We run after-school robotics clubs, and we need our own teaching car: a small four-wheel-drive robot that sends a 720p camera picture over Wi-Fi and can follow a 20 mm black tape line. We'd build 3,000 a year and run them ourselves, so every broken one comes back to our bench and our budget. They work indoors and hit walls at full speed all day. Kids will put the cells in backwards and hold the wheels still, and neither should cost us a board. A club leader should be able to swap a drive in ten minutes with hand tools and no soldering.

It has to live in our storage trays, 300 x 170 x 90 mm inside, and weigh under 750 g. It should carry 0.3 kg of whatever the kids bolt on, do at least 0.5 m/s on a flat floor, and turn round inside a 350 mm maze corridor. Keep 15 mm clear underneath for mat edges and cable covers. The camera should tilt by hand from 5° down to 15° up. Power is 7.4 V from two of the protected 18650 cells we already charge, up to 18.6 mm across and 68 mm long.

We also have bins of common hobby drive units and wheels as spares, and yours must swap with them. Those units are 22.4 mm high and 18.4 mm thick, with two M3 holes 17.5 mm apart, 20.6 mm from the axle. The shaft is 5.4 mm round with flats 3.7 mm apart, 37 mm tip to tip. I'm aiming for 60 euros a car in parts and assembly. How you make it and who supplies it is up to you.

The designer's answer:

**What the floor asks of each wheel**

I plan on 660 g for the car. With 0.3 kg on board that is 0.96 kg, or 2.35 N a wheel. The corridor rules out steered wheels: with a 113 mm wheelbase and 30° of lock, the turning radius is already 113 / tan 30° = 196 mm at the middle of the rear axle. So the car steers by driving its two sides differently and can spin on the spot.

Spinning drags the tyres sideways, and this is the worst drive load. With a friction coefficient of 0.8, a half wheelbase of 56.5 mm and a half track of 63 mm, each wheel must pull 0.8 x 2.35 x 56.5 / √(56.5² + 63²) = 1.26 N, and the rest of its grip, 1.40 N, acts sideways. At a 32.5 mm radius that is 0.041 N m.

**Four small motors, geared 48:1**

A size-130 motor at 6 V runs at 9,600 rpm and stalls at 2.5 N mm. Through 48:1 at two thirds efficiency it gives 200 rpm and 0.08 N m, so the spin takes half of stall. On 65 mm tyres, 200 rpm is 0.68 m/s. At 24:1 the stall torque would be 0.04 N m and the loaded car would not spin. At 120:1 it would reach only 0.27 m/s. One motor a side, belted to two wheels, would need 0.082 N m and stall. So each wheel gets its own motor.

**A drive unit that swaps with the spares**

The outline, holes and shaft are given. Buying complete units would save tooling, and the common interface keeps that open as a fallback. I make the housing and gears because 12,000 sets a year can carry moulds, and because the bench can then replace a single gear or motor.

The motor lies along the car. A crown gear turns the drive through the right angle; unlike a bevel pair, it does not need its pinion set exactly along the shaft. The meshes are 8:32, 12:36, 16:32 and 16:32, all module 0.5; past the motor's pinion, the gears turn on two axes 12 mm apart.

The hardest-worked teeth are on the second gear's pinion. At stall, ignoring losses, they carry 60 N mm / 4 mm = 15 N over a 2.4 mm face. That is 15 / (2.4 x 0.5 x 0.295) = 42 MPa against a yield strength of about 65 MPa, so acetal takes a short stall. Fatigue and the shock of a wheel seized at speed aren't in that sum; they need a life test, and a stronger material if teeth fail, as the 18.4 mm housing has no room for a much wider face.

The first gear must spin on the wheel's axis at four times the wheel's speed, so the wheel shaft is split. The output gear with its shaft end and a plain inner stub are pressed on a 2 mm hardened needle roller, and the first gear runs between them. The wheel's weight and sideways drag put (2.35 N x 17.9 mm + 1.40 N x 32.5 mm) x 14 / 17.4 = 70 N mm on the bare roller: 32 x 70 / (π x 2³) = 89 MPa, easy for steel and too much for a plastic core. The shaft runs directly in the housing bores, which saves eight bearings a car.

The motor sits in a neck on the housing, and a snap-on strap holds it there.

**Fitting the tray**

A full-width plate with the wheels outside it would make the car about 190 mm wide. The plate is therefore cut in to 95 mm at the wheels, and the car is 152 mm wide. The motors lie tail to tail with 4 mm between their shaft ends, which sets the 113 mm wheelbase.

The driver board stacks on the controller. Side by side, the two would take 54 mm more deck and leave nowhere for a load. The Wi-Fi module stands ahead of them on the deck; as a third storey, with its antenna reaching 22 mm off its board, it would make the car about 102 mm high. The cells lie across the tail.

I set the car out on its back, as it lies on the bench while the drives go on.

**Plate and tabs from one panel**

The plate is 1.6 mm glass-epoxy, about 38 cm³. That is 70 g; in steel it would be 300 g and put the car over its mass limit. Held by the tail, with the loaded car's weight acting midway between the axles, it sees 9.4 N x 90 mm behind the rear wheels, where 80 mm of width is left: 6 x 846 / (80 x 1.6²) = 25 MPa, far below the laminate's 340 MPa or so in bending, even if trebled at a hole's edge.

Each drive is clamped between two T-shaped tabs routed from the same panel, so the mounts need no tool of their own. Two M3 screws go in from the wheel side. Their low button heads stop 1.45 mm short of the rim's edge; a 3 mm cap head would leave 0.1 mm and rub.

**Making 12,000 of each drive piece**

- Housings and rims are injection-moulded ABS. Both housing halves draw straight along the axle, so they need no slides; the rim needs two for the tyre's seat.
- Gears and stub are moulded acetal, which runs well on steel. The strap is polypropylene, which bends without cracking.
- Tyres are moulded natural rubber, stretched on and replaceable by hand.
- The camera bracket is laser-cut and bent steel; 3,000 a year does not call for a press tool.
- Motors, camera, Wi-Fi module, cell holder, pins and screws are bought.

**Surviving the children**

One transistor on the driver board blocks reversed cells and a second switches the car, so the small slide switch carries only gate current. Each side's current is chopped at 2.9 A, and each motor has a 0.65 A resettable fuse. A 2 A converter makes 5 V for the controller, sensors, Wi-Fi module and camera, which take under 0.8 A together.

The driver is the upper board, so the motor terminals are in reach. A spare unit with leads already soldered on needs only a screwdriver there.

**Seeing the line and the room**

Two infrared sensors stand 39 mm apart under the nose. They straddle the tape with 5 mm to spare each side. Their heads are 24.6 mm above the floor, clear of mat edges. Holes in the plate let a screwdriver reach their trimmers.

The camera turns on a threaded rod between the bracket's arms, and two locknuts set the friction.

**Leads, assembly and service**

Motor and sensor leads pass through a 12 mm hole in the plate. The order is: gearmotors; pillars and cell holder on the plate; drives with their tabs; sensors; controller, then driver; camera and Wi-Fi module; leads; wheels; cells. To change a drive, pull off the wheel, loosen two terminal screws, draw the leads out through the plate and take out two M3 screws.

**Check against the brief**

- Tray: met. The car is 259.5 x 152 x 77.6 mm, and 81 mm high with the camera fully up, in a tray of 300 x 170 x 90 mm.
- Mass under 750 g: 660 g is an estimate, to be weighed.
- 0.3 kg load: met for driving and short turns. A loaded spin asks 0.041 N m of each wheel, over the 0.03 N m that the drives are rated to run at, and draws about 0.8 A a motor, so a long one may open the fuses. That stays open: the firmware must limit such spins, to a time yet to be measured. Open deck is scarce: strips of 29 mm between the boards and 42 mm behind the camera, which the leads, the USB plug and the antenna share. Bulky loads need a plate above the boards, which isn't in the model yet.
- 0.5 m/s: met by calculation. It is 0.68 m/s unloaded, and only a drag of 0.02 N m a wheel would bring it down to 0.5. At the tread that is 0.6 N, a quarter of the wheel's load and far more than a rolling tyre takes.
- 350 mm corridor: met, the car sweeps a 278 mm circle.
- 15 mm underneath: missed. The drives' tabs clear 20.2 mm, but the sensor leads arch down to about 3 mm from the floor and must be shortened or tied up.
- Camera tilt: met, 10° down and 17° up.
- 720p over Wi-Fi: met by the bought camera and module; the link is to be tested.
- Line following: to be tested. The sensor heads are rated for 25 mm at 20 mA and work close to that. Longer pillars are the remedy, at the cost of clearance.
- Cells and 7.4 V: the voltage is met, the fit isn't shown. The holder's 18.7 mm bays leave the thickest cell only 0.1 mm, which moulding tolerance can use up; the supplier must guarantee the bays, or I need a wider holder.
- Swapping with spare drives and wheels: met on the given sizes; the spare wheels' clearance to the screw heads is to be tested.
- Wall impacts: to be tested, and the weakest point. The line sensors stand 7.5 mm ahead of the plate and take every head-on hit; the nose needs a bumper.
- Reversed cells, held wheels and the ten-minute swap: to be tested. A held motor draws 1.4 A and its fuse opens at 1.3 A, so a warm one may not trip it; the firmware must cut a stalled side. The wheels' press fit will loosen with repeated removal. A screw into the shaft's 1.5 mm end hole would hold them, but the rim's closed cap must be opened for it.
- 60 euros: not costed, which must be done before moulds are ordered. One drive design in four places, tabs from the plate's panel, plain bearings and a bought camera and Wi-Fi module serve it.

design.py (build123d, millimetres) builds the pieces and their assembly, and ends with product, the parts list, where each made piece names the folder of its shop programs. Its other words: bodies: what moves as one, the first standing still; joins: how the copies of a body hold; joints: a tree, each at 0 in the pose drawn; couples: gears, screws, belts and cables; cables: drawn only; order: each copy with the way it comes from, and how far; show: about six seconds of the product at work; yearly: how many are made in a year; spec: the ratings, loads, sizes and flows of such a product; drives: what moves each axis; tools: tool points with their payload. Part 1 of 2:

FILE: design.py
"""Four-wheel-drive Wi-Fi camera car, lying on its back: x along the axles (+x is the car's right), y toward the tail."""

from math import acos, cos, pi, radians, sin, tan

from build123d import *


# ---- Heights. The deck, which is the top when driving, looks down; the motor face looks up.
BOARD = 1.6
PILLAR = 8
SOCKET_H, PIN_BODY = 8.5, 2.5  # 2.54 mm stacking headers
STACK_GAP = SOCKET_H + PIN_BODY
TERMINAL_H = 10
DRIVER_Z = TERMINAL_H + BOARD
CONTROLLER_Z = DRIVER_Z + STACK_GAP + BOARD
DECK_Z = CONTROLLER_Z + PILLAR
FACE_Z = DECK_Z + BOARD
M3_HOLE, M2_HOLE = 3.2, 2.2
NUT_AF, NUT_H, LOCKNUT_H = 5.5, 2.4, 4

# ---- TT gearbox, in its own frame: z outward along the axle, x toward the motor.
DRAFT = 0.6
BOX_NOSE, BOX_END, BOX_H, BOX_HALF = -11, 26, 22.4, 9.2
BOX_WALL, BOX_CORNER, BOX_EDGE, BULKHEAD = 1.2, 4.5, 0.6, 1.4
FLOOR = BOX_HALF - BOX_WALL
NECK_END, NECK_WALL, NECK_PLAY = 37.3, 1.05, 0.1
NOSE_PLAY, GRIP_PITCH, GRIP_W = 0.04, 8, 1  # the motor's front boss is a close fit, and ribs in the neck grip its flats
LUG_L, LUG_W, LUG_T, LUG_HOLE = 5.2, 5, 2.4, 2.6
HOOK_X, HOOK_L, HOOK_W, HOOK_H, HOOK_LAND = 30.4, 3.6, 6, 1.7, 1.4
HOOK_SLOPE = 10  # the strap's arm, 0.18 shorter while it is spread, drops behind the hook and draws tight
COLLAR_D, COLLAR_H = 7.4, 0.4
MOUNT_X, MOUNT_PITCH, MOUNT_HOLE, MOUNT_BOSS = 20.6, 17.5, 3.1, 4.7  # TT gearmotor mounting holes
MOUNTS = [(MOUNT_X, side * MOUNT_PITCH / 2) for side in (1, -1)]
CASE_SCREWS = [(23, side * 5.2) for side in (1, -1)]
CASE_SCREW_L, CASE_PILOT, CASE_BOSS, CASE_CBORE, CASE_CBORE_H = 13, 1.5, 4.2, 4, 1.8
CORING = [(24, side * 8.7) for side in (1, -1)]
PEGS = [(-8.3, side * 8.5) for side in (1, -1)]
PEG_D, PEG_H, PEG_BOSS, PEG_PLAY = 1.5, 2, 3.2, 0.1
PIN_D, PIN_L, PIN_BOSS, PIN_CAP_H = 2, 18, 4.2, 2.5
PIN_POCKET = PIN_L + 0.6  # an ISO 2338 pin may be 0.5 too long
CORE_L = 23.8  # a DIN 5402-3 needle roller, h13 in length: the shortest, 23.47, leaves the first gear 0.27 of end play
PRESS, RUN, END_PLAY, LEAD_IN = 0.03, 0.2, 0.2, 0.3
PIN_PLAY, GEAR_PLAY, CROWN_PLAY = 0.04, 0.12, 0.05  # with all play taken up, each mesh keeps a tooth engaged
SHAFT_D, SHAFT_AF, SHAFT_TIP, SHAFT_FLAT_L = 5.4, 3.7, 18.5, 8.3  # TT output shaft
TIP_HOLE, TIP_HOLE_H = 1.5, 3

# ---- Gear train: 32/8 x 36/12 x 32/16 x 32/16 = 48
MODULE, PRESSURE_ANGLE, BACKLASH = 0.5, radians(20), 0.05
MOTOR_TEETH, CROWN_TEETH, CROWN_PINION, FIRST_TEETH, PINION_TEETH, WHEEL_TEETH = 8, 32, 12, 36, 16, 32
SHIFT, DEDENDUM = 0.3, 1.35
PIN_X = MODULE * (PINION_TEETH + WHEEL_TEETH) / 2
CROWN_Z, CROWN_ROOT, CROWN_TIP, CROWN_IN, CROWN_OUT, CROWN_D = -4.8, -2.8, -1.6, 7.9, 9, 18.2
CROWN_TOP, BACKING_FROM, BACKING_W = 1.7, 7, 1
FIRST_Z, FIRST_W, FIRST_TOP, FIRST_D = -0.8, 2.2, 5, 18.8
SECOND_Z, SECOND_W, OUTPUT_Z = 3, 1.8, 5.4
GEAR_TOP = FLOOR - END_PLAY
HUB_D, FLANGE_D, FLANGE_T = 4.4, 7.5, 1.2
WEB_D, WEB_SUNK = 12.6, 0.6
MOTOR_PINION_L, MOTOR_PINION_D = 5, 5.24  # with all play taken up, the contact ratio on the crown is 1.08 to 1.24 across its face

# ---- Size-130 motor, in its own frame: shaft along +z from the front face, tags toward +x.
MOTOR_D, MOTOR_AF, MOTOR_L, CAN_L, CAN_WALL, CAP_EDGE = 20, 15, 25, 20, 0.6, 2
NOSE_D, NOSE_H, TAIL_D, TAIL_H = 6, 1.6, 10, 2
ROTOR_SHAFT, SHAFT_OUT, SHAFT_BACK, BUSH_PLAY = 2, 9.5, 28.5, 0.06
CRIMP_W, CRIMP_L = 3, 1.5
ROTOR_D, ROTOR_Z, ROTOR_L, POLE_W, POLE_T, POLE_GAP = 13, -13.5, 9, 2, 0.9, 2.2
COIL_T, COIL_IN, COIL_OUT, COMMUTATOR_D = 1.6, 1.7, 4.8, 3.4
MAGNET_BORE, MAGNET_W, MAGNET_L = 13.8, 11, 12
BRUSH_Z, BRUSH_W, BRUSH_T, TAG_Y, TAG_OUT = -21.8, 2, 0.3, 5.8, 9.6
STRAP_T, STRAP_W, STRAP_END_W, STRAP_RING, STRAP_L, WINDOW_L = 1, 9, 12, 15, 22.7, 5.4

# ---- Wheel: z outward from the rim's inner edge.
RIM_D, RIM_W, RIM_WALL, LIP_D, LIP_T, LIP_BORE = 51, 25.5, 1.3, 53.5, 1.2, 47
INNER_LIP_D = 52.6
STEP_Z, STEP_T, STEP_D, STEP_BORE = 19.5, 1.3, 45, 41
RIB_H, RIB_W = 0.8, 1.4
SPOKES, SPOKE_ROOT_W, SPOKE_TIP_W, SPOKE_FILLET = 5, 11, 5.4, 2
SPOKE_BACK, SPOKE_TOP, SPOKE_TIP_Z, DIMPLE_R, DIMPLE_D = 15, 23.8, 21.2, 13.5, 1.2
DISH_D, DISH_FLOOR_D, DISH_Z, CAP_D, CAP_Z, STUD_R, STUD_D = 18, 15.4, 18.8, 9, 21, 6.1, 1.6
WHEEL_HUB_D, HUB_END, HUB_SOCKET, HUB_BORE = 8.6, -3.4, 8, 3.3
CRUSH, CRUSH_RIB, CRUSH_PITCH = 0.1, 0.7, 2  # ribs in the socket that bear on the shaft's flats
RIM_Z = SHAFT_TIP - HUB_SOCKET - HUB_END
TYRE_D, TYRE_W, TYRE_WALL, TREAD_W, CROWN_DROP = 65, 25.4, 3, 20, 0.6
BEAD_SPAN, BEAD_W, STRETCH = RIM_W - 2 * LIP_T, 2.4, 1.2
TYRE_Z = RIM_W - LIP_T - BEAD_SPAN / 2
TREAD_PITCHES, TREAD_DEPTH, CENTRE_GROOVE, SIDE_GROOVE = 30, 1, 0.9, (3.5, 4.8)
CROSS_GROOVE, SIPE, SIPE_FROM, NOTCH_FROM, TREAD_SLANT, SERRATIONS = 1.5, 0.8, 7, 1.4, 14, 90
SHOULDER_GROOVE, BLOCK_CORNER = (10.2, 10.9), 1.2

# ---- Chassis.
AXLE_Y, DRIVE_X, BOX_GAP = 56.5, 36.6, 0.1
AXLE_Z = FACE_Z + BOX_GAP + BOX_H / 2
DRIVES = {"front right": (1, -1, -2), "rear right": (1, 1, 17), "rear left": (-1, 1, 45), "front left": (-1, -1, 22)}  # side, end, turn of the wheel
TAB_W, TAB_H, TAB_PLAY = 10.5, 23.6, 0.15
TAB_HEAD_W, TAB_HEAD_H = 15, 3
RELIEF = 1.2  # drilled corners let square edges seat
TAB_Y = AXLE_Y - MOUNT_X
MOTOR_SCREW_L = 30
BUTTON_D, BUTTON_H, BUTTON_RIM, BUTTON_TOP = 5.7, 1.65, 0.25, 2.3  # ISO 7380 M3: a low head, past which the rim runs with all its play
NUT_TRAP = (4.4, 2.6)
WAIST = DRIVE_X + BOX_HALF + BOARD
NOSE_Y, NOSE_FLAT, NOSE_BULGE, WING_X, WING_FRONT, WING_BACK = -129, 20, (44, -120.5), 66.7, -105, -94
SIDE_TAB, TAIL_NOTCH, TAIL_TIP, TAIL_Y = 20, 90, 93.5, 123
PLATE_CORNER, ROUTER_R = 1, 0.6
CROSS_X, CROSS_LONG, CROSS_WIDE = 20.7, (5, 18), (13.6, 6.5)  # room for encoder discs
SERVO_WINDOW = (-6.5, -88, 22.6, 12.6)  # takes an SG90 servo
SWITCH_WINDOW = (-33.5, 95.5, 11.5, 19)
SERVO_LEAD_SLOT = (14.5, -86.5, 3, 9)
STRAP_SLOT = (0, -30.5, 24, 2.4)
WING_SLOT = (37, -110.7, 28, 44)  # x, y, length, angle
CABLE_HOLE = (21, 6, 12)
GATE_RELIEF = 4.5  # under each gearbox, takes the stub of the gate on its seam
PAIRED_HOLES = [  # x, y, diameter
    (63.3, -99, 3.6), (54.2, -106.8, 3.6), (45, -115, 3.6), (6.5, -122, 3.6), (26, -104.5, 3.2),
    (44.7, -89.8, 3.2), (40.4, -89.5, 3.2), (44.5, -70.5, 3), (30.7, -69.3, 3.2), (27, -65.5, 2.6), (24, -71, 2.6),
    (31, -15.5, 2.6), (29.5, -1, 4), (63.5, -6.5, 3.2), (63.5, 6.5, 3.2), (57.5, 0, 3.2),
    (25, 67.5, 2.2), (30, 74, 3.2), (10.5, 96, 3.2), (18, 95.5, 3.2),
    (6, 120, 2.6), (17.5, 118.7, 2.6), (26, 116.3, 2.6), (41, 110, 2.6), (51.5, 102, 2.6)]
TRIMMER_HOLE = (19, -122.5, 3.6)  # lets a screwdriver through to each line sensor's trimmer
SINGLE_HOLES = [
    (0, -122, 3.2), (-20, -88, 2), (7, -88, 2), (12.5, -74.5, 2.2), (0, -70, 3.2), (0, -64, 3.2), (0, -58.5, 3.2),
    (-12.5, -47.5, 3.2), (-13.5, -43.5, 2.2), (0, -39, 9), (-12, -8, 2.6), (0, 39, 8), (0, 54.5, 3.2), (0, 68, 5.5),
    (11.5, 109, 3.2), (0, 120, 2.6)]

# ---- Boards on the deck. Each has its parts toward the table, so that its own x runs against the car's.
STACK_AT, STACK_SIZE, BOARD_CORNER = (10.5, 50), (69, 54), 2
STACK_HOLES = [(u, v) for u in (-11.5, 30.5) for v in (-23, 23)]
STACK_ROWS, ROW_PINS = [(12, 23.5), (12, -14)], 10
PITCH, PIN_SQUARE, PIN_HOLE, MATING_L, TAIL_L = 2.54, 0.64, 1, 6, 3  # 2.54 mm pin headers
TERMINAL_PITCH, TERMINAL_DEEP, TERMINAL_HOLE, WIRE_ENTRY = 5, 7.6, 1.3, 5
RIGHT_TERMINALS, TERMINAL_SPREAD = (-30, -15.2), 12  # one for each motor; their mouths face away from the wheel
LEFT_TERMINALS, BATTERY_TERMINAL = (-20.5, 7), (30, 11)
TERMINALS = [(u, v + end * TERMINAL_SPREAD / 2) for u, v in (RIGHT_TERMINALS, LEFT_TERMINALS) for end in (-1, 1)] + [BATTERY_TERMINAL]
TERMINAL_TURN = 90
SWITCH_AT, SWITCH_PITCH, SWITCH_HOLE, SWITCH_SIZE = (30, -7, 90), 4.7, 1.5, (12.7, 6.8, 6.5)
SLIDER, SWITCH_TRAVEL = (3.8, 5, 3.8), 2.2
PH_PITCH, PH_HOLE, PH_H, PH_FRONT, PH_BACK, PH_WALL, PH_GRIP, PH_PLUG_OUT = 2, 0.75, 4.8, 6.25, 1.35, 0.6, 5, 2  # JST PH
SENSOR_SOCKETS, LINK_SOCKET = [(-2.5, -20.7), (7.5, -20.7)], (19.5, -20.7)
PILLAR_AF, PILLAR_STUD, SHORT_SCREW = 5, 5, 5
WIFI_AT, WIFI_SIZE = (1.5, -27), (57, 42)
WIFI_HOLES, WIFI_PILLAR_AF = [(25, 8), (-16.5, 17), (-14.5, -17)], 3.5
WIFI_CAN, WIFI_LINK, WIFI_USB = (4, 3, 26, 18, 3), (10.5, 14.7), (-3.5, -15)
USB_SHELL, USB_PLUG, USB_GRIP = (13.1, 14, 5.7), (12, 9, 4.5), (15, 19, 7.5)  # USB type A
ANTENNA_AT, ANTENNA_D, ANTENNA_TIP_D, ANTENNA_L, ANTENNA_DROP, ANTENNA_TURN = (-23.5, -16.5), 6.8, 5, 64, 18.5, -3.8

# ---- Line sensors, about their screw.
SENSOR_X, SENSOR_Y, SENSOR_PILLAR, SENSOR_PILLAR_AF = 19.5, -115.5, 10, 4.7
SENSOR_W, SENSOR_FRONT, SENSOR_BACK = 14, -21, 8
HEAD_Y, HEAD_SIZE, HEAD_PINS, EYE_D, EYE_PITCH = -17.6, (9, 5.6, 7.6), (5.4, 2.54), 2.8, 3.8
HEADER_Y, PLUG_L = 5.2, 11.5
TRIMMER_AT, TRIMMER_PITCH, TRIMMER_SIZE, KNOB_D, KNOB_H = (0, -7.3), 5, (6.6, 7, 4.4), 6, 1.6
TRIMMER_LIFT, TRIMMER_TURN, WIPER_W, WIPER_T = 1.8, 210, 3, 0.4
KNOB_Z = BOARD + TRIMMER_LIFT + TRIMMER_SIZE[2]

# ---- Camera, about the middle of its front face.
CAMERA_Y, CAMERA_W, CAMERA_H, CAMERA_FRONT, CAMERA_DEEP, CAMERA_WALL, CAMERA_CORNER = -111, 50, 27, 10, 21, 1.5, 3
LENS_X, LENS_RING, LENS_D, LENS_OUT, PANEL_DEEP = -16.4, 15, 11.5, 5.5, 0.6
LENS_PANEL, LABEL_PANEL = (15.4, 23), (10, 25, 21)  # width, height; x, width, height
LENS_STEP, BEZEL_W, BEZEL_H = (3.2, 0.7, 0.4), 0.9, 0.4  # the groove round the lens ring: place, width, depth
TILT_Y, TILT_Z, TILT_ROD_L, TILT_ROD_END = -98.5, 10, 70, 38.5
TILT_RANGE = [-10, 17]  # down toward the floor, up
CAMERA_LEAD = (10, 4, 3.2)  # x, z, diameter
CAMERA_SCREW_Y, CAMERA_SCREW_L = -100, 6
BRACKET_T, BRACKET_W, BRACKET_BEND, BRACKET_END, BRACKET_CORNER, BRACKET_HOLE = 1.5, 13, 1.5, 4, 3, 3.4

# ---- Battery.
CELL_D, CELL_L, CELL_BAY, CELL_PITCH = 18.6, 68, 18.7, 19.6  # protected 18650 cell
HOLDER_AT, HOLDER_SIZE, HOLDER_FLOOR, HOLDER_END, HOLDER_SEAT = (5, 99.3), (78, 41, 16.5), 3.5, 2, 2
HOLDER_HOLES, HOLDER_SCREW_L = [(7, side * 9.3) for side in (1, -1)], 8
CELL_Z = HOLDER_FLOOR + CELL_BAY / 2
CONTACT_D, EYELET_D, EYELET_OUT = 8, 2.5, 1

# ---- Leads.
RIBBON_WIRE, MOTOR_WIRE, LINK_WIRE = 1.3, 1.3, 1.1  # over the insulation: AWG 26, 26 and 28
BATTERY_WIRE = 1.8  # AWG 20, 11 A, all round the cells' loop
LANE_PITCH, LANE_BEND = 1.4, 4.5  # the motor leads lie side by side over the driver board
USB_COIL, USB_COIL_DROP = 10, 10
TIE_AT, TIE_TILT, TIE_LOOP, TIE_W, TIE_T, TIE_HEAD, TIE_TAIL, TIE_DROOP = (8.5, -34, 47.5), 25, (4.6, 3.4), 2.5, 1, 4.4, 51, 26

ON_FLOOR = (Align.CENTER, Align.CENTER, Align.MIN)
HANGING = (Align.CENTER, Align.CENTER, Align.MAX)


def on_deck(at, hole):
    """Where a point of a board that faces the table lies on the chassis plate."""
    return at[0] - hole[0], at[1] + hole[1]


def row(centre, count, pitch, turn=0):
    """The pins of a connector, from pin 1."""
    steps = [(k - (count - 1) / 2) * pitch for k in range(count)]
    return [(centre[0] + s * cos(radians(turn)), centre[1] + s * sin(radians(turn))) for s in steps]


def upright(x=0, y=0):
    """A plane to sketch a turned section on, through a vertical axis."""
    return Plane(origin=(x, y, 0), x_dir=(1, 0, 0), z_dir=(0, -1, 0))


def drafted_cone(d, height, align=ON_FLOOR):
    """A boss that is d across at its lower end and grows upward by the draft."""
    return Cone(d / 2, d / 2 + height * tan(radians(DRAFT)), height, align=align)


def cored_hole(d, depth):
    """A moulded hole that is d across at its far end and opens downward by the draft."""
    return Cone(d / 2 + depth * tan(radians(DRAFT)), d / 2, depth, align=ON_FLOOR, mode=Mode.SUBTRACT)


# ======== Chassis

PLATE_HOLES = (
    [(side * x, y, d) for x, y, d in [*PAIRED_HOLES, TRIMMER_HOLE] for side in (1, -1)] + SINGLE_HOLES
    + [(*on_deck(STACK_AT, h), M3_HOLE) for h in STACK_HOLES] + [(*on_deck(HOLDER_AT, h), M3_HOLE) for h in HOLDER_HOLES]
    + [(*on_deck(WIFI_AT, h), M2_HOLE) for h in WIFI_HOLES] + [(0, CAMERA_SCREW_Y, M3_HOLE)]
    + [(side * DRIVE_X, end * (AXLE_Y - PIN_X), GATE_RELIEF) for side, end, _ in DRIVES.values()])
TAB_HOLES = [(0, AXLE_Z - FACE_Z + y, M3_HOLE) for _, y in MOUNTS]


def plate_outline():
    """The chassis plate's edge with all that is routed out of it."""
    with BuildSketch() as cross:
        Rectangle(*CROSS_LONG)
        Rectangle(*CROSS_WIDE)
        fillet(cross.vertices(), ROUTER_R)
    with BuildSketch() as plate:
        with BuildLine():
            ThreePointArc((NOSE_FLAT, NOSE_Y), NOSE_BULGE, (WING_X, WING_FRONT))
            Polyline((WING_X, WING_FRONT), (WING_X, WING_BACK), (WAIST, WING_BACK), (WAIST, -SIDE_TAB), (WING_X, -SIDE_TAB),
                     (WING_X, SIDE_TAB), (WAIST, SIDE_TAB), (WAIST, TAIL_NOTCH), (WING_X, TAIL_NOTCH), (WING_X, TAIL_TIP))
            mirror(about=Plane.YZ)
            ThreePointArc((WING_X, TAIL_TIP), (0, TAIL_Y), (-WING_X, TAIL_TIP))
            Line((-NOSE_FLAT, NOSE_Y), (NOSE_FLAT, NOSE_Y))
        make_face()
        fillet(plate.vertices().filter_by(lambda v: abs(v.X) > NOSE_FLAT + 1), PLATE_CORNER)
        for side, end, _ in DRIVES.values():
            inner, outer = side * (DRIVE_X - BOX_HALF), side * (DRIVE_X + BOX_HALF - TAB_PLAY)
            with Locations((inner - side * BOARD / 2, end * TAB_Y)):  # the inner tab's slot
                SlotCenterToCenter(TAB_W - 2 * TAB_PLAY, BOARD + 2 * TAB_PLAY, rotation=90, mode=Mode.SUBTRACT)
            with Locations((inner - side * NUT_TRAP[0] / 2, end * TAB_Y)):  # room for a corner of the lower nut
                RectangleRounded(*NUT_TRAP, ROUTER_R, mode=Mode.SUBTRACT)
            with Locations((outer + side * BOARD, end * TAB_Y)):  # the outer tab's notch
                Rectangle(2 * BOARD, TAB_W + 2 * TAB_PLAY, mode=Mode.SUBTRACT)
            with Locations(*[(outer, end * TAB_Y + way * TAB_W / 2) for way in (1, -1)]):
                Circle(RELIEF / 2, mode=Mode.SUBTRACT)
            with Locations((side * CROSS_X, end * AXLE_Y)):
                add(cross.sketch, mode=Mode.SUBTRACT)
        for x, y, width, length in (SERVO_WINDOW, SWITCH_WINDOW, SERVO_LEAD_SLOT, STRAP_SLOT):
            with Locations((x, y)):
                RectangleRounded(width, length, ROUTER_R, mode=Mode.SUBTRACT)
        with Locations((0, SENSOR_Y)):
            SlotCenterToCenter(2 * SENSOR_X, M3_HOLE, mode=Mode.SUBTRACT)
        x, y, length, angle = WING_SLOT
        for side in (1, -1):
            with Locations((side * x, y)):
                RectangleRounded(length, 3, ROUTER_R, rotation=side * angle, mode=Mode.SUBTRACT)
        with Locations(CABLE_HOLE[:2]):
            Circle(CABLE_HOLE[2] / 2, mode=Mode.SUBTRACT)
    return plate.sketch


def tab_outline():
    """A T whose shank stands from y = 0, the motor face; its head lies under the plate."""
    with BuildSketch() as tab:
        with Locations((0, -BOARD)):
            Rectangle(TAB_W, TAB_H + BOARD, align=(Align.CENTER, Align.MIN))
            Rectangle(TAB_HEAD_W, TAB_HEAD_H, align=(Align.CENTER, Align.MAX))
        levels = tab.vertices().group_by(Axis.Y)
        fillet(levels[0] + levels[-1], ROUTER_R)
        with Locations(*[(side * TAB_W / 2, -BOARD) for side in (1, -1)]):
            Circle(RELIEF / 2, mode=Mode.SUBTRACT)
    return tab.sketch


def bare_board(outline, holes):
    """A piece of glass-epoxy laminate with its drilled holes."""
    with BuildPart() as board:
        extrude(outline, amount=BOARD, dir=(0, 0, 1))
        with BuildSketch():
            for x, y, d in holes:
                with Locations((x, y)):
                    Circle(d / 2)
        extrude(amount=BOARD, mode=Mode.SUBTRACT)
    return board.part


def make_chassis_plate():
    return bare_board(plate_outline(), PLATE_HOLES)


def make_motor_tab():
    return bare_board(tab_outline(), TAB_HOLES)


# ======== Gearbox

NECK_FLAT = MOTOR_AF / 2 + NECK_PLAY + NECK_WALL


def box_outline(inset, end_inset):
    with BuildSketch() as outline:
        with Locations((BOX_NOSE + inset, 0)):
            Rectangle(BOX_END - BOX_NOSE - inset - end_inset, BOX_H - 2 * inset, align=(Align.MIN, Align.CENTER))
        fillet(outline.vertices().group_by(Axis.X)[0], BOX_CORNER - inset)
    return outline.sketch


def neck_section(grow, x):
    """Half of the motor's flat-sided section, larger by grow, across the gearbox at x."""
    with BuildSketch(Plane.YZ.offset(x)) as section:
        Circle(MOTOR_D / 2 + grow)
        Rectangle(2 * MOTOR_D, MOTOR_AF / 2 + grow, align=(Align.CENTER, Align.MIN), mode=Mode.INTERSECT)
    return section.sketch


def housing_half():
    """What the gear case and its cover share; the seam is z = 0."""
    lean = Rot(0, DRAFT, 0)
    with BuildPart() as neck:
        extrude(neck_section(NECK_PLAY + NECK_WALL, BOX_END - 1), amount=NECK_END - BOX_END + 2)
        split(bisect_by=Plane(Pos(NECK_END, 0) * lean.inverse() * Plane.YZ.location), keep=Keep.BOTTOM)
    with BuildPart() as motor_room:
        extrude(neck_section(NECK_PLAY, BOX_END - 1), amount=MOTOR_L)
        split(bisect_by=Plane(Pos(BOX_END - PRESS, 0) * lean * Plane.YZ.location))
    with BuildPart() as gear_room:
        extrude(box_outline(BOX_WALL, BULKHEAD), amount=FLOOR, taper=DRAFT)
        fillet(gear_room.edges().group_by(Axis.Z)[-1], BOX_WALL / 3)
    with BuildPart() as half:
        extrude(box_outline(0, 0), amount=BOX_HALF, taper=DRAFT)
        fillet(half.edges().group_by(Axis.Z)[-1], BOX_EDGE)
        add(neck.part)
        add(motor_room.part, mode=Mode.SUBTRACT)
        add(gear_room.part, mode=Mode.SUBTRACT)
        with Locations(Plane.YZ.offset(BOX_END)):  # seat of the motor's front boss
            Cylinder((NOSE_D + NOSE_PLAY) / 2, 4 * BULKHEAD, mode=Mode.SUBTRACT)
        with Locations((0, 0, (MOTOR_AF + GRIP_W) / 2 - PRESS)), GridLocations(0, GRIP_PITCH, 1, 2):  # crush ribs on the motor's flat
            with Locations(Plane.YZ.offset(NECK_END - 2 * BULKHEAD)):
                Cylinder(GRIP_W / 2, NECK_END - BOX_END - 1.5 * BULKHEAD, align=HANGING)
                Cone(GRIP_W / 2, GRIP_W / 2 - 2 * NECK_PLAY, BULKHEAD, align=ON_FLOOR)
        with BuildSketch():  # the corners round the four screws are filled
            for (x, y), (sx, sy) in zip(MOUNTS, CASE_SCREWS):
                way = y / abs(y)
                side, back = way * (BOX_H - BOX_WALL) / 2, BOX_END - BULKHEAD / 2
                front, inside = x - MOUNT_BOSS / 2, sy - way * CASE_BOSS / 2
                corners = [(front, side), (front, y - way * MOUNT_BOSS / 3), (sx - CASE_BOSS / 3, inside), (back, inside), (back, side)]
                Polygon(*corners[::int(way)], align=None)
        extrude(amount=FLOOR, taper=-DRAFT)
        with Locations(*PEGS):
            drafted_cone(PEG_BOSS, FLOOR)
        with Locations((BOX_NOSE + BOX_WALL / 2, 0)):
            Box(LUG_L + BOX_WALL / 2, LUG_W, LUG_T / 2, align=(Align.MAX, Align.CENTER, Align.MIN))
        with BuildSketch(Plane.XZ):  # the strap's hook, with its ramp toward the motor
            with Locations((HOOK_X, NECK_FLAT)):
                Polygon((0, 0), (HOOK_L, 0), (HOOK_LAND, HOOK_H), (HOOK_H * tan(radians(HOOK_SLOPE)), HOOK_H), align=None)
        extrude(amount=HOOK_W / 2, both=True)
        with Locations((BOX_NOSE - LUG_L / 2, 0)):
            Hole(LUG_HOLE / 2)
        with Locations(*MOUNTS):
            cored_hole(MOUNT_HOLE, FLOOR)
            Hole(MOUNT_HOLE / 2)
        with Locations(*CORING):
            cored_hole(CASE_PILOT, FLOOR - 1)
        Hole((SHAFT_D + RUN) / 2)
    return half.part


def make_gear_case():
    """The inboard half, with the crown gear's seat and a rib that backs its rim behind the motor pinion; the gear pin is shut in between the two halves."""
    seat = -CROWN_Z + CROWN_PLAY
    with BuildPart() as case:
        add(housing_half())
        with Locations((PIN_X, 0, seat)):
            drafted_cone(PIN_BOSS, FLOOR - seat)
            Cylinder((PIN_D + PIN_PLAY) / 2, FLOOR - seat, align=ON_FLOOR, mode=Mode.SUBTRACT)
            Cone(PIN_D / 2 + LEAD_IN, PIN_D / 2 - LEAD_IN, 2 * LEAD_IN, align=ON_FLOOR, mode=Mode.SUBTRACT)
        with BuildSketch(Plane.XY.offset(seat)):
            with Locations((PIN_X + BACKING_FROM, 0)):
                RectangleRounded(BOX_END - BULKHEAD / 2 - PIN_X - BACKING_FROM, BACKING_W, LEAD_IN, align=(Align.MIN, Align.CENTER))
        extrude(amount=FLOOR - seat, taper=-DRAFT)
        with Locations(*CASE_SCREWS):
            cored_hole(CASE_PILOT, FLOOR - 1)
        with Locations(*PEGS):
            Cylinder(PEG_D / 2, PEG_H, align=HANGING)
        chamfer(case.edges().group_by(Axis.Z)[0], LEAD_IN)
    return case.part


def make_gear_cover():
    """The outboard half, with a collar round the shaft, the locating boss over the gear pin and the sunk screw heads."""
    seat = BOX_HALF - CASE_CBORE_H
    with BuildPart() as cover:
        add(housing_half())
        with Locations((PIN_X, 0, BOX_HALF)):
            Cylinder(PIN_BOSS / 2, PIN_CAP_H, align=ON_FLOOR)
        fillet(cover.edges().group_by(Axis.Z)[-1], LEAD_IN)
        with Locations((0, 0, BOX_HALF)):
            Cone(COLLAR_D / 2, COLLAR_D / 2 - LEAD_IN, COLLAR_H, align=ON_FLOOR)
        Hole((SHAFT_D + RUN) / 2)
        with Locations((PIN_X, 0, FLOOR)):
            Cylinder((PIN_D + PIN_PLAY) / 2, PIN_POCKET - 2 * FLOOR, align=ON_FLOOR, mode=Mode.SUBTRACT)
        with Locations(*[(x, y, seat - 1) for x, y in CASE_SCREWS]):
            Cylinder(CASE_CBORE / 2 + 0.6, BOX_HALF - BOX_WALL / 2 - seat + 1, align=ON_FLOOR)
        with Locations(*[(x, y, BOX_HALF) for x, y in CASE_SCREWS]):
            Hole(CASE_CBORE / 2, CASE_CBORE_H)
        with Locations(*CASE_SCREWS):
            cored_hole(M2_HOLE, seat)
        with Locations(*PEGS):
            Cylinder((PEG_D + PEG_PLAY) / 2, PEG_H + 2 * END_PLAY, align=ON_FLOOR, mode=Mode.SUBTRACT)
    return cover.part


def half_tooth(teeth, shift, radius):
    """Half the angle that an involute tooth takes up at that radius."""
    base = MODULE * teeth / 2 * cos(PRESSURE_ANGLE)
    angle = acos(base / max(radius, base))
    return (pi / 2 + 2 * shift * tan(PRESSURE_ANGLE) - BACKLASH / MODULE) / teeth + tan(PRESSURE_ANGLE) - PRESSURE_ANGLE - tan(angle) + angle


def gear_outline(teeth, z, shift=0.0, gap_first=False, tip=None):
    """Involute teeth at height z, with a tooth on +x, or a gap if gap_first."""
    pitch = MODULE * teeth / 2
    tip, root = tip or pitch + MODULE * (1 + shift), pitch - MODULE * (DEDENDUM - shift)
    foot = max(root, pitch * cos(PRESSURE_ANGLE))
    with BuildSketch(Plane.XY.offset(z)) as outline:
        with BuildLine():
            for k in range(teeth):
                middle = (k + gap_first / 2) * 2 * pi / teeth

                def flank(radius, side, turn=middle):
                    angle = turn + side * half_tooth(teeth, shift, radius)
                    return radius * cos(angle), radius * sin(angle)

                following = middle + 2 * pi / teeth
                ThreePointArc(flank(foot, -1), flank((foot + tip) / 2, -1), flank(tip, -1))
                Line(flank(tip, -1), flank(tip, 1))
                ThreePointArc(flank(tip, 1), flank((foot + tip) / 2, 1), flank(foot, 1))
                gap = [flank(foot, 1), flank(root, 1), flank(root, -1, following), flank(foot, -1, following)]
                Polyline(*(gap if foot > root else gap[1:3]))
        make_face()
    return outline.sketch


def sunk_web():
    """Sinks a wheel's underside between hub and rim, so that the gate's stub stands clear of all that runs past it."""
    with BuildPart() as ring:
        with BuildSketch(upright()):
            Polygon((HUB_D / 2, 0), (WEB_D / 2, 0), (WEB_D / 2 - LEAD_IN, WEB_SUNK), (HUB_D / 2 + LEAD_IN, WEB_SUNK), align=None)
        revolve(axis=Axis.Z)
    return ring.part


def make_motor_pinion():
    with BuildPart() as pinion:
        extrude(gear_outline(MOTOR_TEETH, 0, SHIFT, tip=MOTOR_PINION_D / 2), amount=MOTOR_PINION_L)
        Hole((ROTOR_SHAFT - PRESS) / 2)
    return pinion.part


def crown_tooth_section(radius):
    """A face-gear tooth at that radius: the rack that the motor pinion rolls on there."""
    rolling = radius * MOTOR_TEETH / CROWN_TEETH
    slope = tan(acos(MODULE * MOTOR_TEETH / 2 * cos(PRESSURE_ANGLE) / rolling))
    half = pi * radius / CROWN_TEETH - rolling * half_tooth(MOTOR_TEETH, SHIFT, rolling) - BACKLASH
    root, tip = [(half - (rolling + z) * slope, z - CROWN_Z) for z in (CROWN_ROOT, CROWN_TIP)]
    with BuildSketch(Plane.YZ.offset(radius)) as section:
        Polygon((-root[0], root[1]), root, tip, (-tip[0], tip[1]), align=None)
    return section.sketch


def make_crown_gear():
    """Spins on the gear pin; its hub holds the second gear clear of the motor pinion."""
    with BuildPart() as tooth:
        loft([crown_tooth_section(CROWN_IN), crown_tooth_section(CROWN_OUT)], ruled=True)
    with BuildPart() as gear:
        Cylinder(CROWN_D / 2, CROWN_ROOT - CROWN_Z, align=ON_FLOOR)
        with PolarLocations(0, CROWN_TEETH, start_angle=180 / CROWN_TEETH):
            add(tooth.part)
        extrude(gear_outline(CROWN_PINION, CROWN_ROOT - CROWN_Z, SHIFT, gap_first=True), amount=CROWN_TOP - CROWN_ROOT)
        Cylinder(HUB_D / 2, SECOND_Z - END_PLAY - CROWN_Z, align=ON_FLOOR)
        add(sunk_web(), mode=Mode.SUBTRACT)
        Hole((PIN_D + GEAR_PLAY) / 2)
    return gear.part


def make_first_gear():
    """Spins free on the output shaft's core."""
    with BuildPart() as gear:
        extrude(gear_outline(FIRST_TEETH, 0, -SHIFT, tip=FIRST_D / 2), amount=FIRST_W)
        extrude(gear_outline(PINION_TEETH, FIRST_W, gap_first=True), amount=FIRST_TOP - FIRST_Z - FIRST_W)
        add(sunk_web(), mode=Mode.SUBTRACT)
        Hole((PIN_D + GEAR_PLAY) / 2)
    return gear.part


def make_second_gear():
    """Spins on the gear pin."""
    with BuildPart() as gear:
        extrude(gear_outline(WHEEL_TEETH, 0), amount=SECOND_W)
        extrude(gear_outline(PINION_TEETH, SECOND_W, gap_first=True), amount=GEAR_TOP - SECOND_Z - SECOND_W)
        add(sunk_web(), mode=Mode.SUBTRACT)
        Hole((PIN_D + GEAR_PLAY) / 2)
    return gear.part


def shaft_section(z, less=0.0):
    """The TT output shaft's section: round, with two flats."""
    with BuildSketch(Plane.XY.offset(z)) as section:
        Circle((SHAFT_D - less) / 2)
        Rectangle(2 * SHAFT_D, SHAFT_AF - less, mode=Mode.INTERSECT)
    return section.sketch


def shaft_end():
    """Journal and flatted end, with z = 0 at the output gear's underside."""
    length = SHAFT_TIP - OUTPUT_Z
    with BuildPart() as shaft:
        with Locations((0, 0, GEAR_TOP - OUTPUT_Z)):
            Cylinder(SHAFT_D / 2, SHAFT_TIP - SHAFT_FLAT_L - GEAR_TOP, align=ON_FLOOR)
        extrude(shaft_section(length - SHAFT_FLAT_L), amount=SHAFT_FLAT_L, taper=DRAFT)
        chamfer(shaft.edges().group_by(Axis.Z)[-1], LEAD_IN)
        with Locations((0, 0, length)):
            Hole(TIP_HOLE / 2, TIP_HOLE_H)
    return shaft.part


def make_output_gear():
    with BuildPart() as gear:
        extrude(gear_outline(WHEEL_TEETH, 0), amount=GEAR_TOP - OUTPUT_Z)
        add(sunk_web(), mode=Mode.SUBTRACT)
        add(shaft_end())
        Cylinder((PIN_D - PRESS) / 2, CORE_L / 2 - OUTPUT_Z, align=ON_FLOOR, mode=Mode.SUBTRACT)
        Cone(PIN_D / 2 + LEAD_IN, PIN_D / 2 - LEAD_IN, 2 * LEAD_IN, align=ON_FLOOR, mode=Mode.SUBTRACT)
    return gear.part


def make_inner_stub():
    """The bare inboard end of the output shaft; its hub keeps the first gear in place."""
    top, bottom = GEAR_TOP - OUTPUT_Z, END_PLAY - FIRST_Z - OUTPUT_Z
    with BuildPart() as stub:
        with Locations((0, 0, bottom)):
            drafted_cone(HUB_D, top - FLANGE_T - bottom)
        with Locations((0, 0, top)):
            Cylinder(FLANGE_D / 2, FLANGE_T, align=HANGING)
        add(shaft_end())
        with Locations((0, 0, bottom)):
            Cylinder((PIN_D - PRESS) / 2, CORE_L / 2 - OUTPUT_Z - bottom, align=ON_FLOOR, mode=Mode.SUBTRACT)
            cored_hole(PIN_D - PRESS, top - FLANGE_T - bottom)
            Cone(PIN_D / 2 + LEAD_IN, PIN_D / 2 - LEAD_IN, 2 * LEAD_IN, align=ON_FLOOR, mode=Mode.SUBTRACT)
    return stub.part


STRAP_CATCH = HOOK_X - BOX_END - MOTOR_L


def strap_section(grow, end):
    """The room inside the strap, larger by grow, down to z = end; the arms open by the draft and step over the neck."""
    lean, step, over = tan(radians(DRAFT)), NECK_END - BOX_END - MOTOR_L + 0.4, NECK_FLAT + NECK_PLAY / 2
    flat, slant = MOTOR_AF / 2 + NECK_PLAY, 2.2
    side = [(over + grow + (step - end) * lean, end), (over + grow, step + grow / 4),
            (flat + grow - (step + slant) * lean, step + slant + grow / 4), (flat + grow, grow)]
    with BuildSketch(Plane.XZ) as section:
        Polygon(*side, *[(-x, z) for x, z in side[::-1]], align=None)
        fillet(section.vertices().group_by(Axis.Y)[-1], CAP_EDGE + grow)
    return section.sketch


def make_motor_strap():
    """z = 0 bears on the motor's cap; the arms run down to the hooks."""
    lean, flare = tan(radians(DRAFT)), NECK_END - BOX_END - MOTOR_L
    edge = [(STRAP_END_W / 2 + (STRAP_L + flare) * lean, -STRAP_L), (STRAP_END_W / 2, flare),
            (STRAP_W / 2 - flare * lean, flare + 2), (STRAP_W / 2, STRAP_T)]
    with BuildPart() as strap:
        extrude(strap_section(STRAP_T, -STRAP_L), amount=STRAP_END_W, both=True)
        with BuildSketch(Plane.YZ):
            Polygon(*edge, *[(-y, z) for y, z in edge[::-1]], align=None)
        extrude(amount=MOTOR_D, both=True, mode=Mode.INTERSECT)
        Cylinder(STRAP_RING / 2, STRAP_T, align=ON_FLOOR)
        extrude(strap_section(0, -STRAP_L), amount=STRAP_END_W, both=True, mode=Mode.SUBTRACT)
        Hole((TAIL_D + RUN) / 2)
        with Locations((0, 0, STRAP_CATCH)):
            Box(2 * MOTOR_D, HOOK_W + 1, WINDOW_L, align=ON_FLOOR, mode=Mode.SUBTRACT)
    return strap.part


# ======== Motor (one bought unit)


def motor_section(inset, z):
    with BuildSketch(Plane.XY.offset(z)) as section:
        Circle(MOTOR_D / 2 - inset)
        Rectangle(MOTOR_AF - 2 * inset, MOTOR_D, mode=Mode.INTERSECT)
    return section.sketch


def make_motor_can():
    with BuildPart() as can:
        extrude(motor_section(0, 0), amount=-CAN_L)
        fillet(can.edges().group_by(Axis.Z)[-1], 1)
        extrude(motor_section(CAN_WALL, -CAN_WALL), amount=-CAN_L, mode=Mode.SUBTRACT)
        Cylinder(NOSE_D / 2, NOSE_H, align=ON_FLOOR)
        Hole((ROTOR_SHAFT + BUSH_PLAY) / 2)
        with Locations((0, 0, -CAN_L)):  # the notches where the can is crimped on its cap
            Box(CRIMP_W, 2 * MOTOR_D, CRIMP_L, align=ON_FLOOR, mode=Mode.SUBTRACT)
    return can.part


def make_motor_magnet():
    with BuildPart() as magnet:
        with BuildSketch(Plane.XY.offset(ROTOR_Z + ROTOR_L / 2)):
            Circle(MOTOR_D / 2 - CAN_WALL)
            Circle(MAGNET_BORE / 2, mode=Mode.SUBTRACT)
            Rectangle(MAGNET_W, MOTOR_D, align=(Align.CENTER, Align.MIN), mode=Mode.INTERSECT)
        extrude(amount=MAGNET_L / 2, both=True)
    return magnet.part


def make_motor_brush():
    """A leaf on the commutator, in one with its solder tag."""
    leaf, root = COMMUTATOR_D / 2, MOTOR_AF / 2 - 2
    line = [(-2, leaf), (2, leaf), (root, TAG_Y - BRUSH_T / 2), (TAG_OUT, TAG_Y - BRUSH_T / 2)]
    with BuildPart() as brush:
        with BuildSketch():
            Polygon(*line, *[(x, y + BRUSH_T) for x, y in line[::-1]], align=None)
        extrude(amount=BRUSH_W / 2, both=True)
    return brush.part


BRUSH_PLACES = [Pos(0, 0, BRUSH_Z) * Rot(turn, 0, 0) for turn in (0, 180)]


def make_motor_cap():
    brush = make_motor_brush()
    with BuildPart() as cap:
        extrude(motor_section(0, -CAN_L), amount=CAN_L - MOTOR_L)
        fillet(cap.edges().group_by(Axis.Z)[0], CAP_EDGE)
        extrude(motor_section(CAN_WALL, -CAN_L), amount=CRIMP_L + 0.5)
        extrude(motor_section(3 * CAN_WALL, 1.4 - MOTOR_L), amount=MOTOR_L, mode=Mode.SUBTRACT)
        with Locations((0, 0, -MOTOR_L)):
            Cylinder(TAIL_D / 2, TAIL_H, align=HANGING)
            with GridLocations(0, MOTOR_D + 1.2, 1, 2):  # grooves for the crimping tool
                Cylinder(CRIMP_W / 2, MOTOR_L - CAN_L, align=ON_FLOOR, mode=Mode.SUBTRACT)
        chamfer(cap.edges().group_by(Axis.Z)[0], LEAD_IN)
        Hole((ROTOR_SHAFT + BUSH_PLAY) / 2)
        with Locations(*BRUSH_PLACES):
            add(brush, mode=Mode.SUBTRACT)
    return cap.part


def make_motor_rotor():
    """Three laminated poles on the shaft."""
    with BuildPart() as rotor:
        with BuildSketch(Plane.XY.offset(ROTOR_Z)):
            Circle(ROTOR_D / 2)
            Circle(ROTOR_D / 2 - POLE_T, mode=Mode.SUBTRACT)
            with PolarLocations(ROTOR_D / 2, 3, start_angle=60):
                Rectangle(4 * POLE_T, POLE_GAP, mode=Mode.SUBTRACT)
            with PolarLocations(0, 3):
                Rectangle((ROTOR_D - POLE_T) / 2, POLE_W, align=(Align.MIN, Align.CENTER))
            Circle(COIL_IN)
        extrude(amount=ROTOR_L)
        with Locations((0, 0, SHAFT_OUT)):
            Cylinder(ROTOR_SHAFT / 2, SHAFT_OUT + SHAFT_BACK, align=HANGING)
    return rotor.part


def make_motor_winding():
    """Three coils and the commutator."""
    with BuildPart() as winding:
        with PolarLocations(0, 3):
            with Locations(((COIL_IN + COIL_OUT) / 2, 0, ROTOR_Z + ROTOR_L / 2)):
                Box(COIL_OUT - COIL_IN, POLE_W + 2 * COIL_T, ROTOR_L + 2 * COIL_T)
        with Locations((0, 0, ROTOR_Z - COIL_T / 2)):
            Cylinder(COIL_IN + 1, COIL_T, align=HANGING)
            Cylinder(COMMUTATOR_D / 2, ROTOR_Z - COIL_T / 2 - BRUSH_Z + BRUSH_W * 0.75, align=HANGING)
        add(make_motor_rotor(), mode=Mode.SUBTRACT)
    return winding.part


# ======== Wheel

RIM_PARTING = STEP_Z - STEP_T


def spoke_star():
    reach, root = RIM_D / 2 - RIM_WALL / 2, DISH_D / 2
    with BuildSketch(Plane.XY.offset(RIM_PARTING)) as star:
        middle = SPOKE_ROOT_W / 2 + (SPOKE_ROOT_W - SPOKE_TIP_W) / 2 * root / (reach - root)
        with PolarLocations(0, SPOKES):
            Polygon((0, -middle), (reach, -SPOKE_TIP_W / 2), (reach, SPOKE_TIP_W / 2), (0, middle), align=None)
        fillet(star.vertices().filter_by(lambda v: Vector(v.X, v.Y).length < DISH_D), SPOKE_FILLET)
    return star.sketch


def make_rim():
    seat, bore, lean = RIM_D / 2, RIM_D / 2 - RIM_WALL, tan(radians(DRAFT))
    under = DISH_Z - RIM_WALL
    with BuildPart() as spokes:
        extrude(spoke_star(), amount=SPOKE_TOP - RIM_PARTING, taper=3)
        extrude(spoke_star(), amount=SPOKE_BACK - RIM_PARTING, taper=1)
        with BuildSketch(upright()):  # the crowned face with its dish and cap
            with BuildLine():
                ThreePointArc((DISH_D / 2, SPOKE_TOP), (DIMPLE_R + 3, SPOKE_TOP - 0.8), (LIP_BORE / 2, SPOKE_TIP_Z))
                Polyline((LIP_BORE / 2, SPOKE_TIP_Z), (seat - LEAD_IN, SPOKE_TIP_Z), (seat - LEAD_IN, SPOKE_BACK),
                         (DISH_D / 2, SPOKE_BACK), (DISH_FLOOR_D / 2 + 0.5, under), (0, under), (0, CAP_Z), (CAP_D / 2 - LEAD_IN, CAP_Z),
                         (CAP_D / 2, DISH_Z), (DISH_FLOOR_D / 2, DISH_Z), (DISH_D / 2, SPOKE_TOP))
            make_face()
        revolve(axis=Axis.Z, mode=Mode.INTERSECT)
    with BuildPart() as pocket:  # each spoke is cored out from behind
        inner, outer = DISH_D / 2 + RIM_WALL + 0.4, STEP_D / 2 - LEAD_IN
        with BuildSketch(Plane.XY.offset(SPOKE_BACK)):
            Polygon((inner, -3.6), (outer, -1.7), (outer, 1.7), (inner, 3.6), align=None)
        extrude(amount=SPOKE_TOP - SPOKE_BACK, taper=2)
        split(bisect_by=Plane(origin=(inner, 0, SPOKE_TOP - RIM_WALL), z_dir=(0.19, 0, 1)), keep=Keep.BOTTOM)
    with BuildPart() as rim:
        with BuildSketch(upright()) as barrel:
            ribs = []
            for z in (TYRE_Z - BEAD_SPAN / 2 + BEAD_W, TYRE_Z + BEAD_SPAN / 2 - BEAD_W - RIB_W):  # ribs inside the tyre's beads
                ribs += [(seat, z), (seat + RIB_H, z + LEAD_IN), (seat + RIB_H, z + RIB_W - LEAD_IN), (seat, z + RIB_W)]
            inner_lip = [(INNER_LIP_D / 2 - LEAD_IN, 0), (INNER_LIP_D / 2, LEAD_IN), (INNER_LIP_D / 2, LIP_T - 0.1), (seat, LIP_T)]
            Polygon((bore + LEAD_IN, 0), *inner_lip, *ribs, (seat, RIM_W - LIP_T), (LIP_D / 2, RIM_W - LIP_T + 0.1), (LIP_D / 2, RIM_W),
                    (LIP_BORE / 2, RIM_W), (STEP_D / 2, STEP_Z), (STEP_BORE / 2 + 0.1, STEP_Z), (STEP_BORE / 2, RIM_PARTING),
                    (bore - RIM_PARTING * lean, RIM_PARTING - 1), (bore, LEAD_IN), align=None)
            fillet(barrel.vertices().group_by(Axis.Y)[-1], 0.7)
        revolve(axis=Axis.Z)
        add(spokes.part)
        with PolarLocations(0, SPOKES):
            add(pocket.part, mode=Mode.SUBTRACT)
        with Locations((0, 0, HUB_END)):
            drafted_cone(WHEEL_HUB_D, under - HUB_END)
        with Locations((0, 0, DISH_Z)):
            with PolarLocations(STUD_R, SPOKES, start_angle=180 / SPOKES):
                Cylinder(STUD_D / 2, 1, align=ON_FLOOR)
        with Locations((0, 0, SPOKE_TOP - 0.7)):
            with PolarLocations(DIMPLE_R, SPOKES):
                Cylinder(DIMPLE_D / 2, 1, align=ON_FLOOR, mode=Mode.SUBTRACT)
        extrude(shaft_section(HUB_END, PRESS), amount=HUB_SOCKET, taper=DRAFT, mode=Mode.SUBTRACT)  # socket for a TT output shaft
        chamfer(rim.faces().sort_by(Axis.Z)[0].inner_wires()[0].edges(), LEAD_IN)
        with PolarLocations(0, 2), GridLocations(CRUSH_PITCH, 0, 2, 1):
            with Locations(Pos(0, (SHAFT_AF + CRUSH_RIB) / 2 - CRUSH, HUB_END) * Rot(DRAFT, 0, 0) * Pos(0, 0, 2 * LEAD_IN)):
                Cone(CRUSH_RIB / 2 - 1.5 * CRUSH, CRUSH_RIB / 2, 1, align=ON_FLOOR)
                with Locations((0, 0, 1)):
                    Cylinder(CRUSH_RIB / 2, HUB_SOCKET - 1, align=ON_FLOOR)
        with Locations((0, 0, HUB_END + HUB_SOCKET)):
            length = DISH_Z - HUB_END - HUB_SOCKET
            Cone(HUB_BORE / 2, HUB_BORE / 2 - length * lean, length, align=ON_FLOOR, mode=Mode.SUBTRACT)
    return rim.part

def make_tyre():
    """A hollow shell about its middle plane, with a herringbone tread."""
    r, bead, half = TYRE_D / 2, (RIM_D - STRETCH) / 2, TYRE_W / 2
    floor, edge, inside = r - TREAD_DEPTH, r - CROWN_DROP, r - TYRE_WALL
    slant, pitch, mouth = tan(radians(TREAD_SLANT)), pi * TYRE_D / TREAD_PITCHES, SIDE_GROOVE[1] - 0.3
    cutters = []
    for side in (1, -1):
        with BuildPart() as cutter:  # one pitch of one shoulder: cross groove, notch and sipe
            with BuildSketch(Plane.YZ.offset(floor)) as grooves:
                for y, width, start, end in ((0, CROSS_GROOVE, mouth, half), (pitch / 2, SIPE, SIPE_FROM, half),
                                             (-pitch / 8, SIPE, NOTCH_FROM, SIDE_GROOVE[0] + 0.3)):
                    y -= pitch / 2
                    corners = [(y + z * slant + w * width / 2, side * z) for z, w in ((start, -1), (start, 1), (end, 1), (end, -1))]
                    Polygon(*corners[::side], align=None)
                with Locations((mouth * slant - pitch / 2, side * mouth)):  # the blocks' corners are round where the cross groove starts
                    Rectangle(CROSS_GROOVE + 3 * BLOCK_CORNER, 0.8, align=(Align.CENTER, Align.MAX if side > 0 else Align.MIN))
                mouths = grooves.vertices().filter_by(lambda v: abs(abs(v.Y) - mouth) < 0.01 and abs(v.X + pitch / 2 - mouth * slant) < CROSS_GROOVE)
                fillet(mouths, BLOCK_CORNER)
            extrude(amount=2 * TREAD_DEPTH)
        cutters.append(cutter.part)
    with BuildPart() as tyre:
        with BuildSketch(upright()):
            with BuildLine():
                ThreePointArc((edge, TREAD_W / 2), (edge - 0.9, half - 0.9), (edge - 2.8, half))
                ThreePointArc((edge - 2.8, half), (edge - 4, half - 0.15), (LIP_D / 2 + 0.1, BEAD_SPAN / 2))
                Polyline((LIP_D / 2 + 0.1, BEAD_SPAN / 2), (bead, BEAD_SPAN / 2), (bead, BEAD_SPAN / 2 - BEAD_W), (inside - 2, half - TYRE_WALL))
                ThreePointArc((inside - 2, half - TYRE_WALL), (inside - 0.8, half - TYRE_WALL - 0.6), (inside - 0.3, half - TYRE_WALL - 2))
                mirror(about=Plane.XZ)
                ThreePointArc((edge, -TREAD_W / 2), (r, 0), (edge, TREAD_W / 2))
                Line((inside - 0.3, TYRE_WALL + 2 - half), (inside - 0.3, half - TYRE_WALL - 2))
            make_face()
            with Locations((floor + 0.1, 0)):
                Rectangle(2, CENTRE_GROOVE, align=(Align.MIN, Align.CENTER), mode=Mode.SUBTRACT)
                with GridLocations(0, sum(SIDE_GROOVE), 1, 2):
                    Rectangle(2, SIDE_GROOVE[1] - SIDE_GROOVE[0], align=(Align.MIN, Align.CENTER), mode=Mode.SUBTRACT)
            with Locations((floor - 0.2, 0)), GridLocations(0, sum(SHOULDER_GROOVE), 1, 2):
                Rectangle(2, SHOULDER_GROOVE[1] - SHOULDER_GROOVE[0], align=(Align.MIN, Align.CENTER), mode=Mode.SUBTRACT)
        revolve(axis=Axis.Z)
        for k, cutter in enumerate(cutters):
            with PolarLocations(0, TREAD_PITCHES, start_angle=k * 180 / TREAD_PITCHES):
                add(cutter, mode=Mode.SUBTRACT)
        with PolarLocations(edge - 1.5, SERRATIONS, start_angle=1):  # fine ribbing round both shoulders
            with Locations(*[Pos(0, 0, side * (half - 0.1)) * Rot(0, side * 20, 0) for side in (1, -1)]):
                Box(1.7, SIPE, 1.2, mode=Mode.SUBTRACT)
    return tyre.part


# ======== Boards and their connectors

STACK_PINS = [(*pin, PIN_HOLE) for centre in STACK_ROWS for pin in row(centre, ROW_PINS, PITCH)]
HEAD_LEADS = [(x * HEAD_PINS[0] / 2, HEAD_Y + y * HEAD_PINS[1] / 2) for x in (-1, 1) for y in (-1, 1)]
WIPER_X = -(TRIMMER_SIZE[0] + WIPER_T) / 2
TRIMMER_LEADS = [(WIPER_X + TRIMMER_PITCH, TRIMMER_PITCH / 2), (WIPER_X, 0), (WIPER_X + TRIMMER_PITCH, -TRIMMER_PITCH / 2)]
TRIMMER_PINS = [(TRIMMER_AT[0] + x, TRIMMER_AT[1] + y) for x, y in TRIMMER_LEADS]
ROW_SIGNALS = [["VBUS", "USB_DM", "USB_DP", "LEFT_SHUNT", "GAUGE", "GND", "GND", "GND", "+5V", "RESET"],
               ["RIGHT1", "RIGHT2", "RIGHT_SHUNT", "GND", "LINE_R", "LINE_L", "LEFT1", "LEFT2", "WIFI_RX", "WIFI_TX"]]
SENSOR_PINS = ["GND", "+5V", "OUT"]


def stack_outline():
    with BuildSketch() as outline:
        RectangleRounded(*STACK_SIZE, BOARD_CORNER)
    return outline.sketch


def sensor_outline():
    with BuildSketch() as outline:
        with Locations((0, (SENSOR_FRONT + SENSOR_BACK) / 2)):
            RectangleRounded(SENSOR_W, SENSOR_BACK - SENSOR_FRONT, ROUTER_R)
    return outline.sketch


def make_controller_board():
    return bare_board(stack_outline(), [(*h, M3_HOLE) for h in STACK_HOLES] + STACK_PINS)


def make_driver_board():
    holes = [(*h, M3_HOLE) for h in STACK_HOLES] + STACK_PINS
    holes += [(*pin, TERMINAL_HOLE) for at in TERMINALS for pin in row(at, 2, TERMINAL_PITCH, TERMINAL_TURN)]
    holes += [(*pin, SWITCH_HOLE) for pin in row(SWITCH_AT, 3, SWITCH_PITCH, SWITCH_AT[2])]
    holes += [(*pin, PH_HOLE) for at, count in [*((s, 3) for s in SENSOR_SOCKETS), (LINK_SOCKET, 4)] for pin in row(at, count, PH_PITCH)]
    return bare_board(stack_outline(), holes)


def make_sensor_board():
    leads = HEAD_LEADS + row((0, HEADER_Y), 3, PITCH) + TRIMMER_PINS
    return bare_board(sensor_outline(), [(0, 0, M3_HOLE)] + [(*lead, PIN_HOLE) for lead in leads])


def make_pin_strip():
    with BuildPart() as strip:
        Box(ROW_PINS * PITCH, PITCH, PIN_BODY, align=ON_FLOOR)
        with Locations(*[(*pin, -TAIL_L) for pin in row((0, 0), ROW_PINS, PITCH)]):
            Box(PIN_SQUARE, PIN_SQUARE, TAIL_L + PIN_BODY + MATING_L, align=ON_FLOOR)
    return strip.part


def make_socket_strip():
    with BuildPart() as strip:
        Box(ROW_PINS * PITCH, PITCH, SOCKET_H, align=ON_FLOOR)
        with Locations(*row((0, 0), ROW_PINS, PITCH)):
            Box(PIN_SQUARE, PIN_SQUARE, TAIL_L, align=HANGING)
            with Locations((0, 0, SOCKET_H)):
                Box(PIN_SQUARE - PRESS, PIN_SQUARE, MATING_L + 0.5, align=HANGING, mode=Mode.SUBTRACT)
    return strip.part


def make_screw_terminal():
    """Two poles; the wires go in from -y."""
    half = TERMINAL_DEEP / 2
    with BuildPart() as terminal:
        with BuildSketch(Plane.YZ):
            Polygon((-half, 0), (half, 0), (half, TERMINAL_H), (1.4 - half, TERMINAL_H), (-half, TERMINAL_H - 3), align=None)
        extrude(amount=TERMINAL_PITCH, both=True)
        with Locations(*row((0, 0), 2, TERMINAL_PITCH)):
            Cylinder(0.5, TAIL_L, align=HANGING)
            with Locations((0, 0, TERMINAL_H)):
                Hole(1.7, 1.2)
                Box(3.4, 0.6, 1.9, align=HANGING, mode=Mode.SUBTRACT)
            with Locations((0, -half, WIRE_ENTRY)):
                Box(3.2, 2 * half, 2.8, mode=Mode.SUBTRACT)
    return terminal.part


def make_power_switch():
    with BuildPart() as switch:
        Box(*SWITCH_SIZE, align=ON_FLOOR)
        with Locations(*row((0, 0), 3, SWITCH_PITCH)):
            Cylinder(0.6, TAIL_L, align=HANGING)
    return switch.part


def make_switch_slider():
    """Drawn where it stands on the switch when that is off."""
    with BuildPart() as slider:
        with Locations((-SWITCH_TRAVEL / 2, -SWITCH_SIZE[1] / 2, SWITCH_SIZE[2] / 2)):
            Box(*SLIDER, align=(Align.CENTER, Align.MAX, Align.CENTER))
    return slider.part


def ph_socket(poles):
    """A side-entry JST PH socket, open toward -y, with its key slot on top."""
    with BuildPart() as socket:
        with Locations((0, -PH_FRONT, 0)):
            Box((poles + 1) * PH_PITCH, PH_FRONT + PH_BACK, PH_H, align=(Align.CENTER, Align.MIN, Align.MIN))
            with Locations((0, 0, PH_WALL)):
                Box((poles + 1) * PH_PITCH - 2 * PH_WALL, PH_GRIP, PH_H - 2 * PH_WALL, align=(Align.CENTER, Align.MIN, Align.MIN), mode=Mode.SUBTRACT)
                Box(PH_PITCH, PH_GRIP - 1, PH_H, align=(Align.CENTER, Align.MIN, Align.MIN), mode=Mode.SUBTRACT)
        with Locations(*row((0, 0), poles, PH_PITCH)):
            Cylinder(0.3, TAIL_L, align=HANGING)
    return socket.part


def ph_plug(poles):
    """Its plug, drawn where it sits in the socket."""
    with BuildPart() as plug:
        with Locations((0, -PH_FRONT, PH_H / 2)):
            Box((poles + 1) * PH_PITCH - 2 * PH_WALL + PRESS, PH_GRIP, PH_H - 2 * PH_WALL, align=(Align.CENTER, Align.MIN, Align.CENTER))
            Box(PH_PITCH - RUN, PH_GRIP - 1.5, PH_H / 2, align=(Align.CENTER, Align.MIN, Align.MIN))
            Box((poles + 1) * PH_PITCH, PH_PLUG_OUT, PH_H - 0.4, align=(Align.CENTER, Align.MAX, Align.CENTER))
    return plug.part


def make_sensor_socket():
    return ph_socket(3)


def make_link_socket():
    return ph_socket(4)


def make_sensor_plug():
    return ph_plug(3)


def make_link_plug():
    return ph_plug(4)


def make_sensor_header():
    """Three angled pins, pointing to +y."""
    with BuildPart() as header:
        Box(3 * PITCH, PIN_BODY, PIN_BODY, align=ON_FLOOR)
        with Locations(*row((0, 0), 3, PITCH)):
            Box(PIN_SQUARE, PIN_SQUARE, BOARD + 0.8, align=HANGING)
            with Locations((0, PIN_BODY / 2, PIN_BODY / 2)):
                Box(PIN_SQUARE, MATING_L, PIN_SQUARE, align=(Align.CENTER, Align.MIN, Align.CENTER))
    return header.part


def make_header_plug():
    """Three crimp housings side by side, drawn where they sit on the header."""
    along = (Align.CENTER, Align.MIN, Align.CENTER)
    with BuildPart() as plug:
        with Locations((0, PIN_BODY / 2, PIN_BODY / 2)):
            Box(3 * PITCH, PLUG_L, PIN_BODY - RUN, align=along)
            with Locations(*row((0, 0), 3, PITCH)):
                Box(PIN_SQUARE - PRESS, MATING_L + 0.5, PIN_SQUARE, align=along, mode=Mode.SUBTRACT)
                with Locations((0, PLUG_L * 0.6, -PIN_BODY / 2)):  # latch windows
                    Box(1.4, 3, 0.9, align=along, mode=Mode.SUBTRACT)
    return plug.part
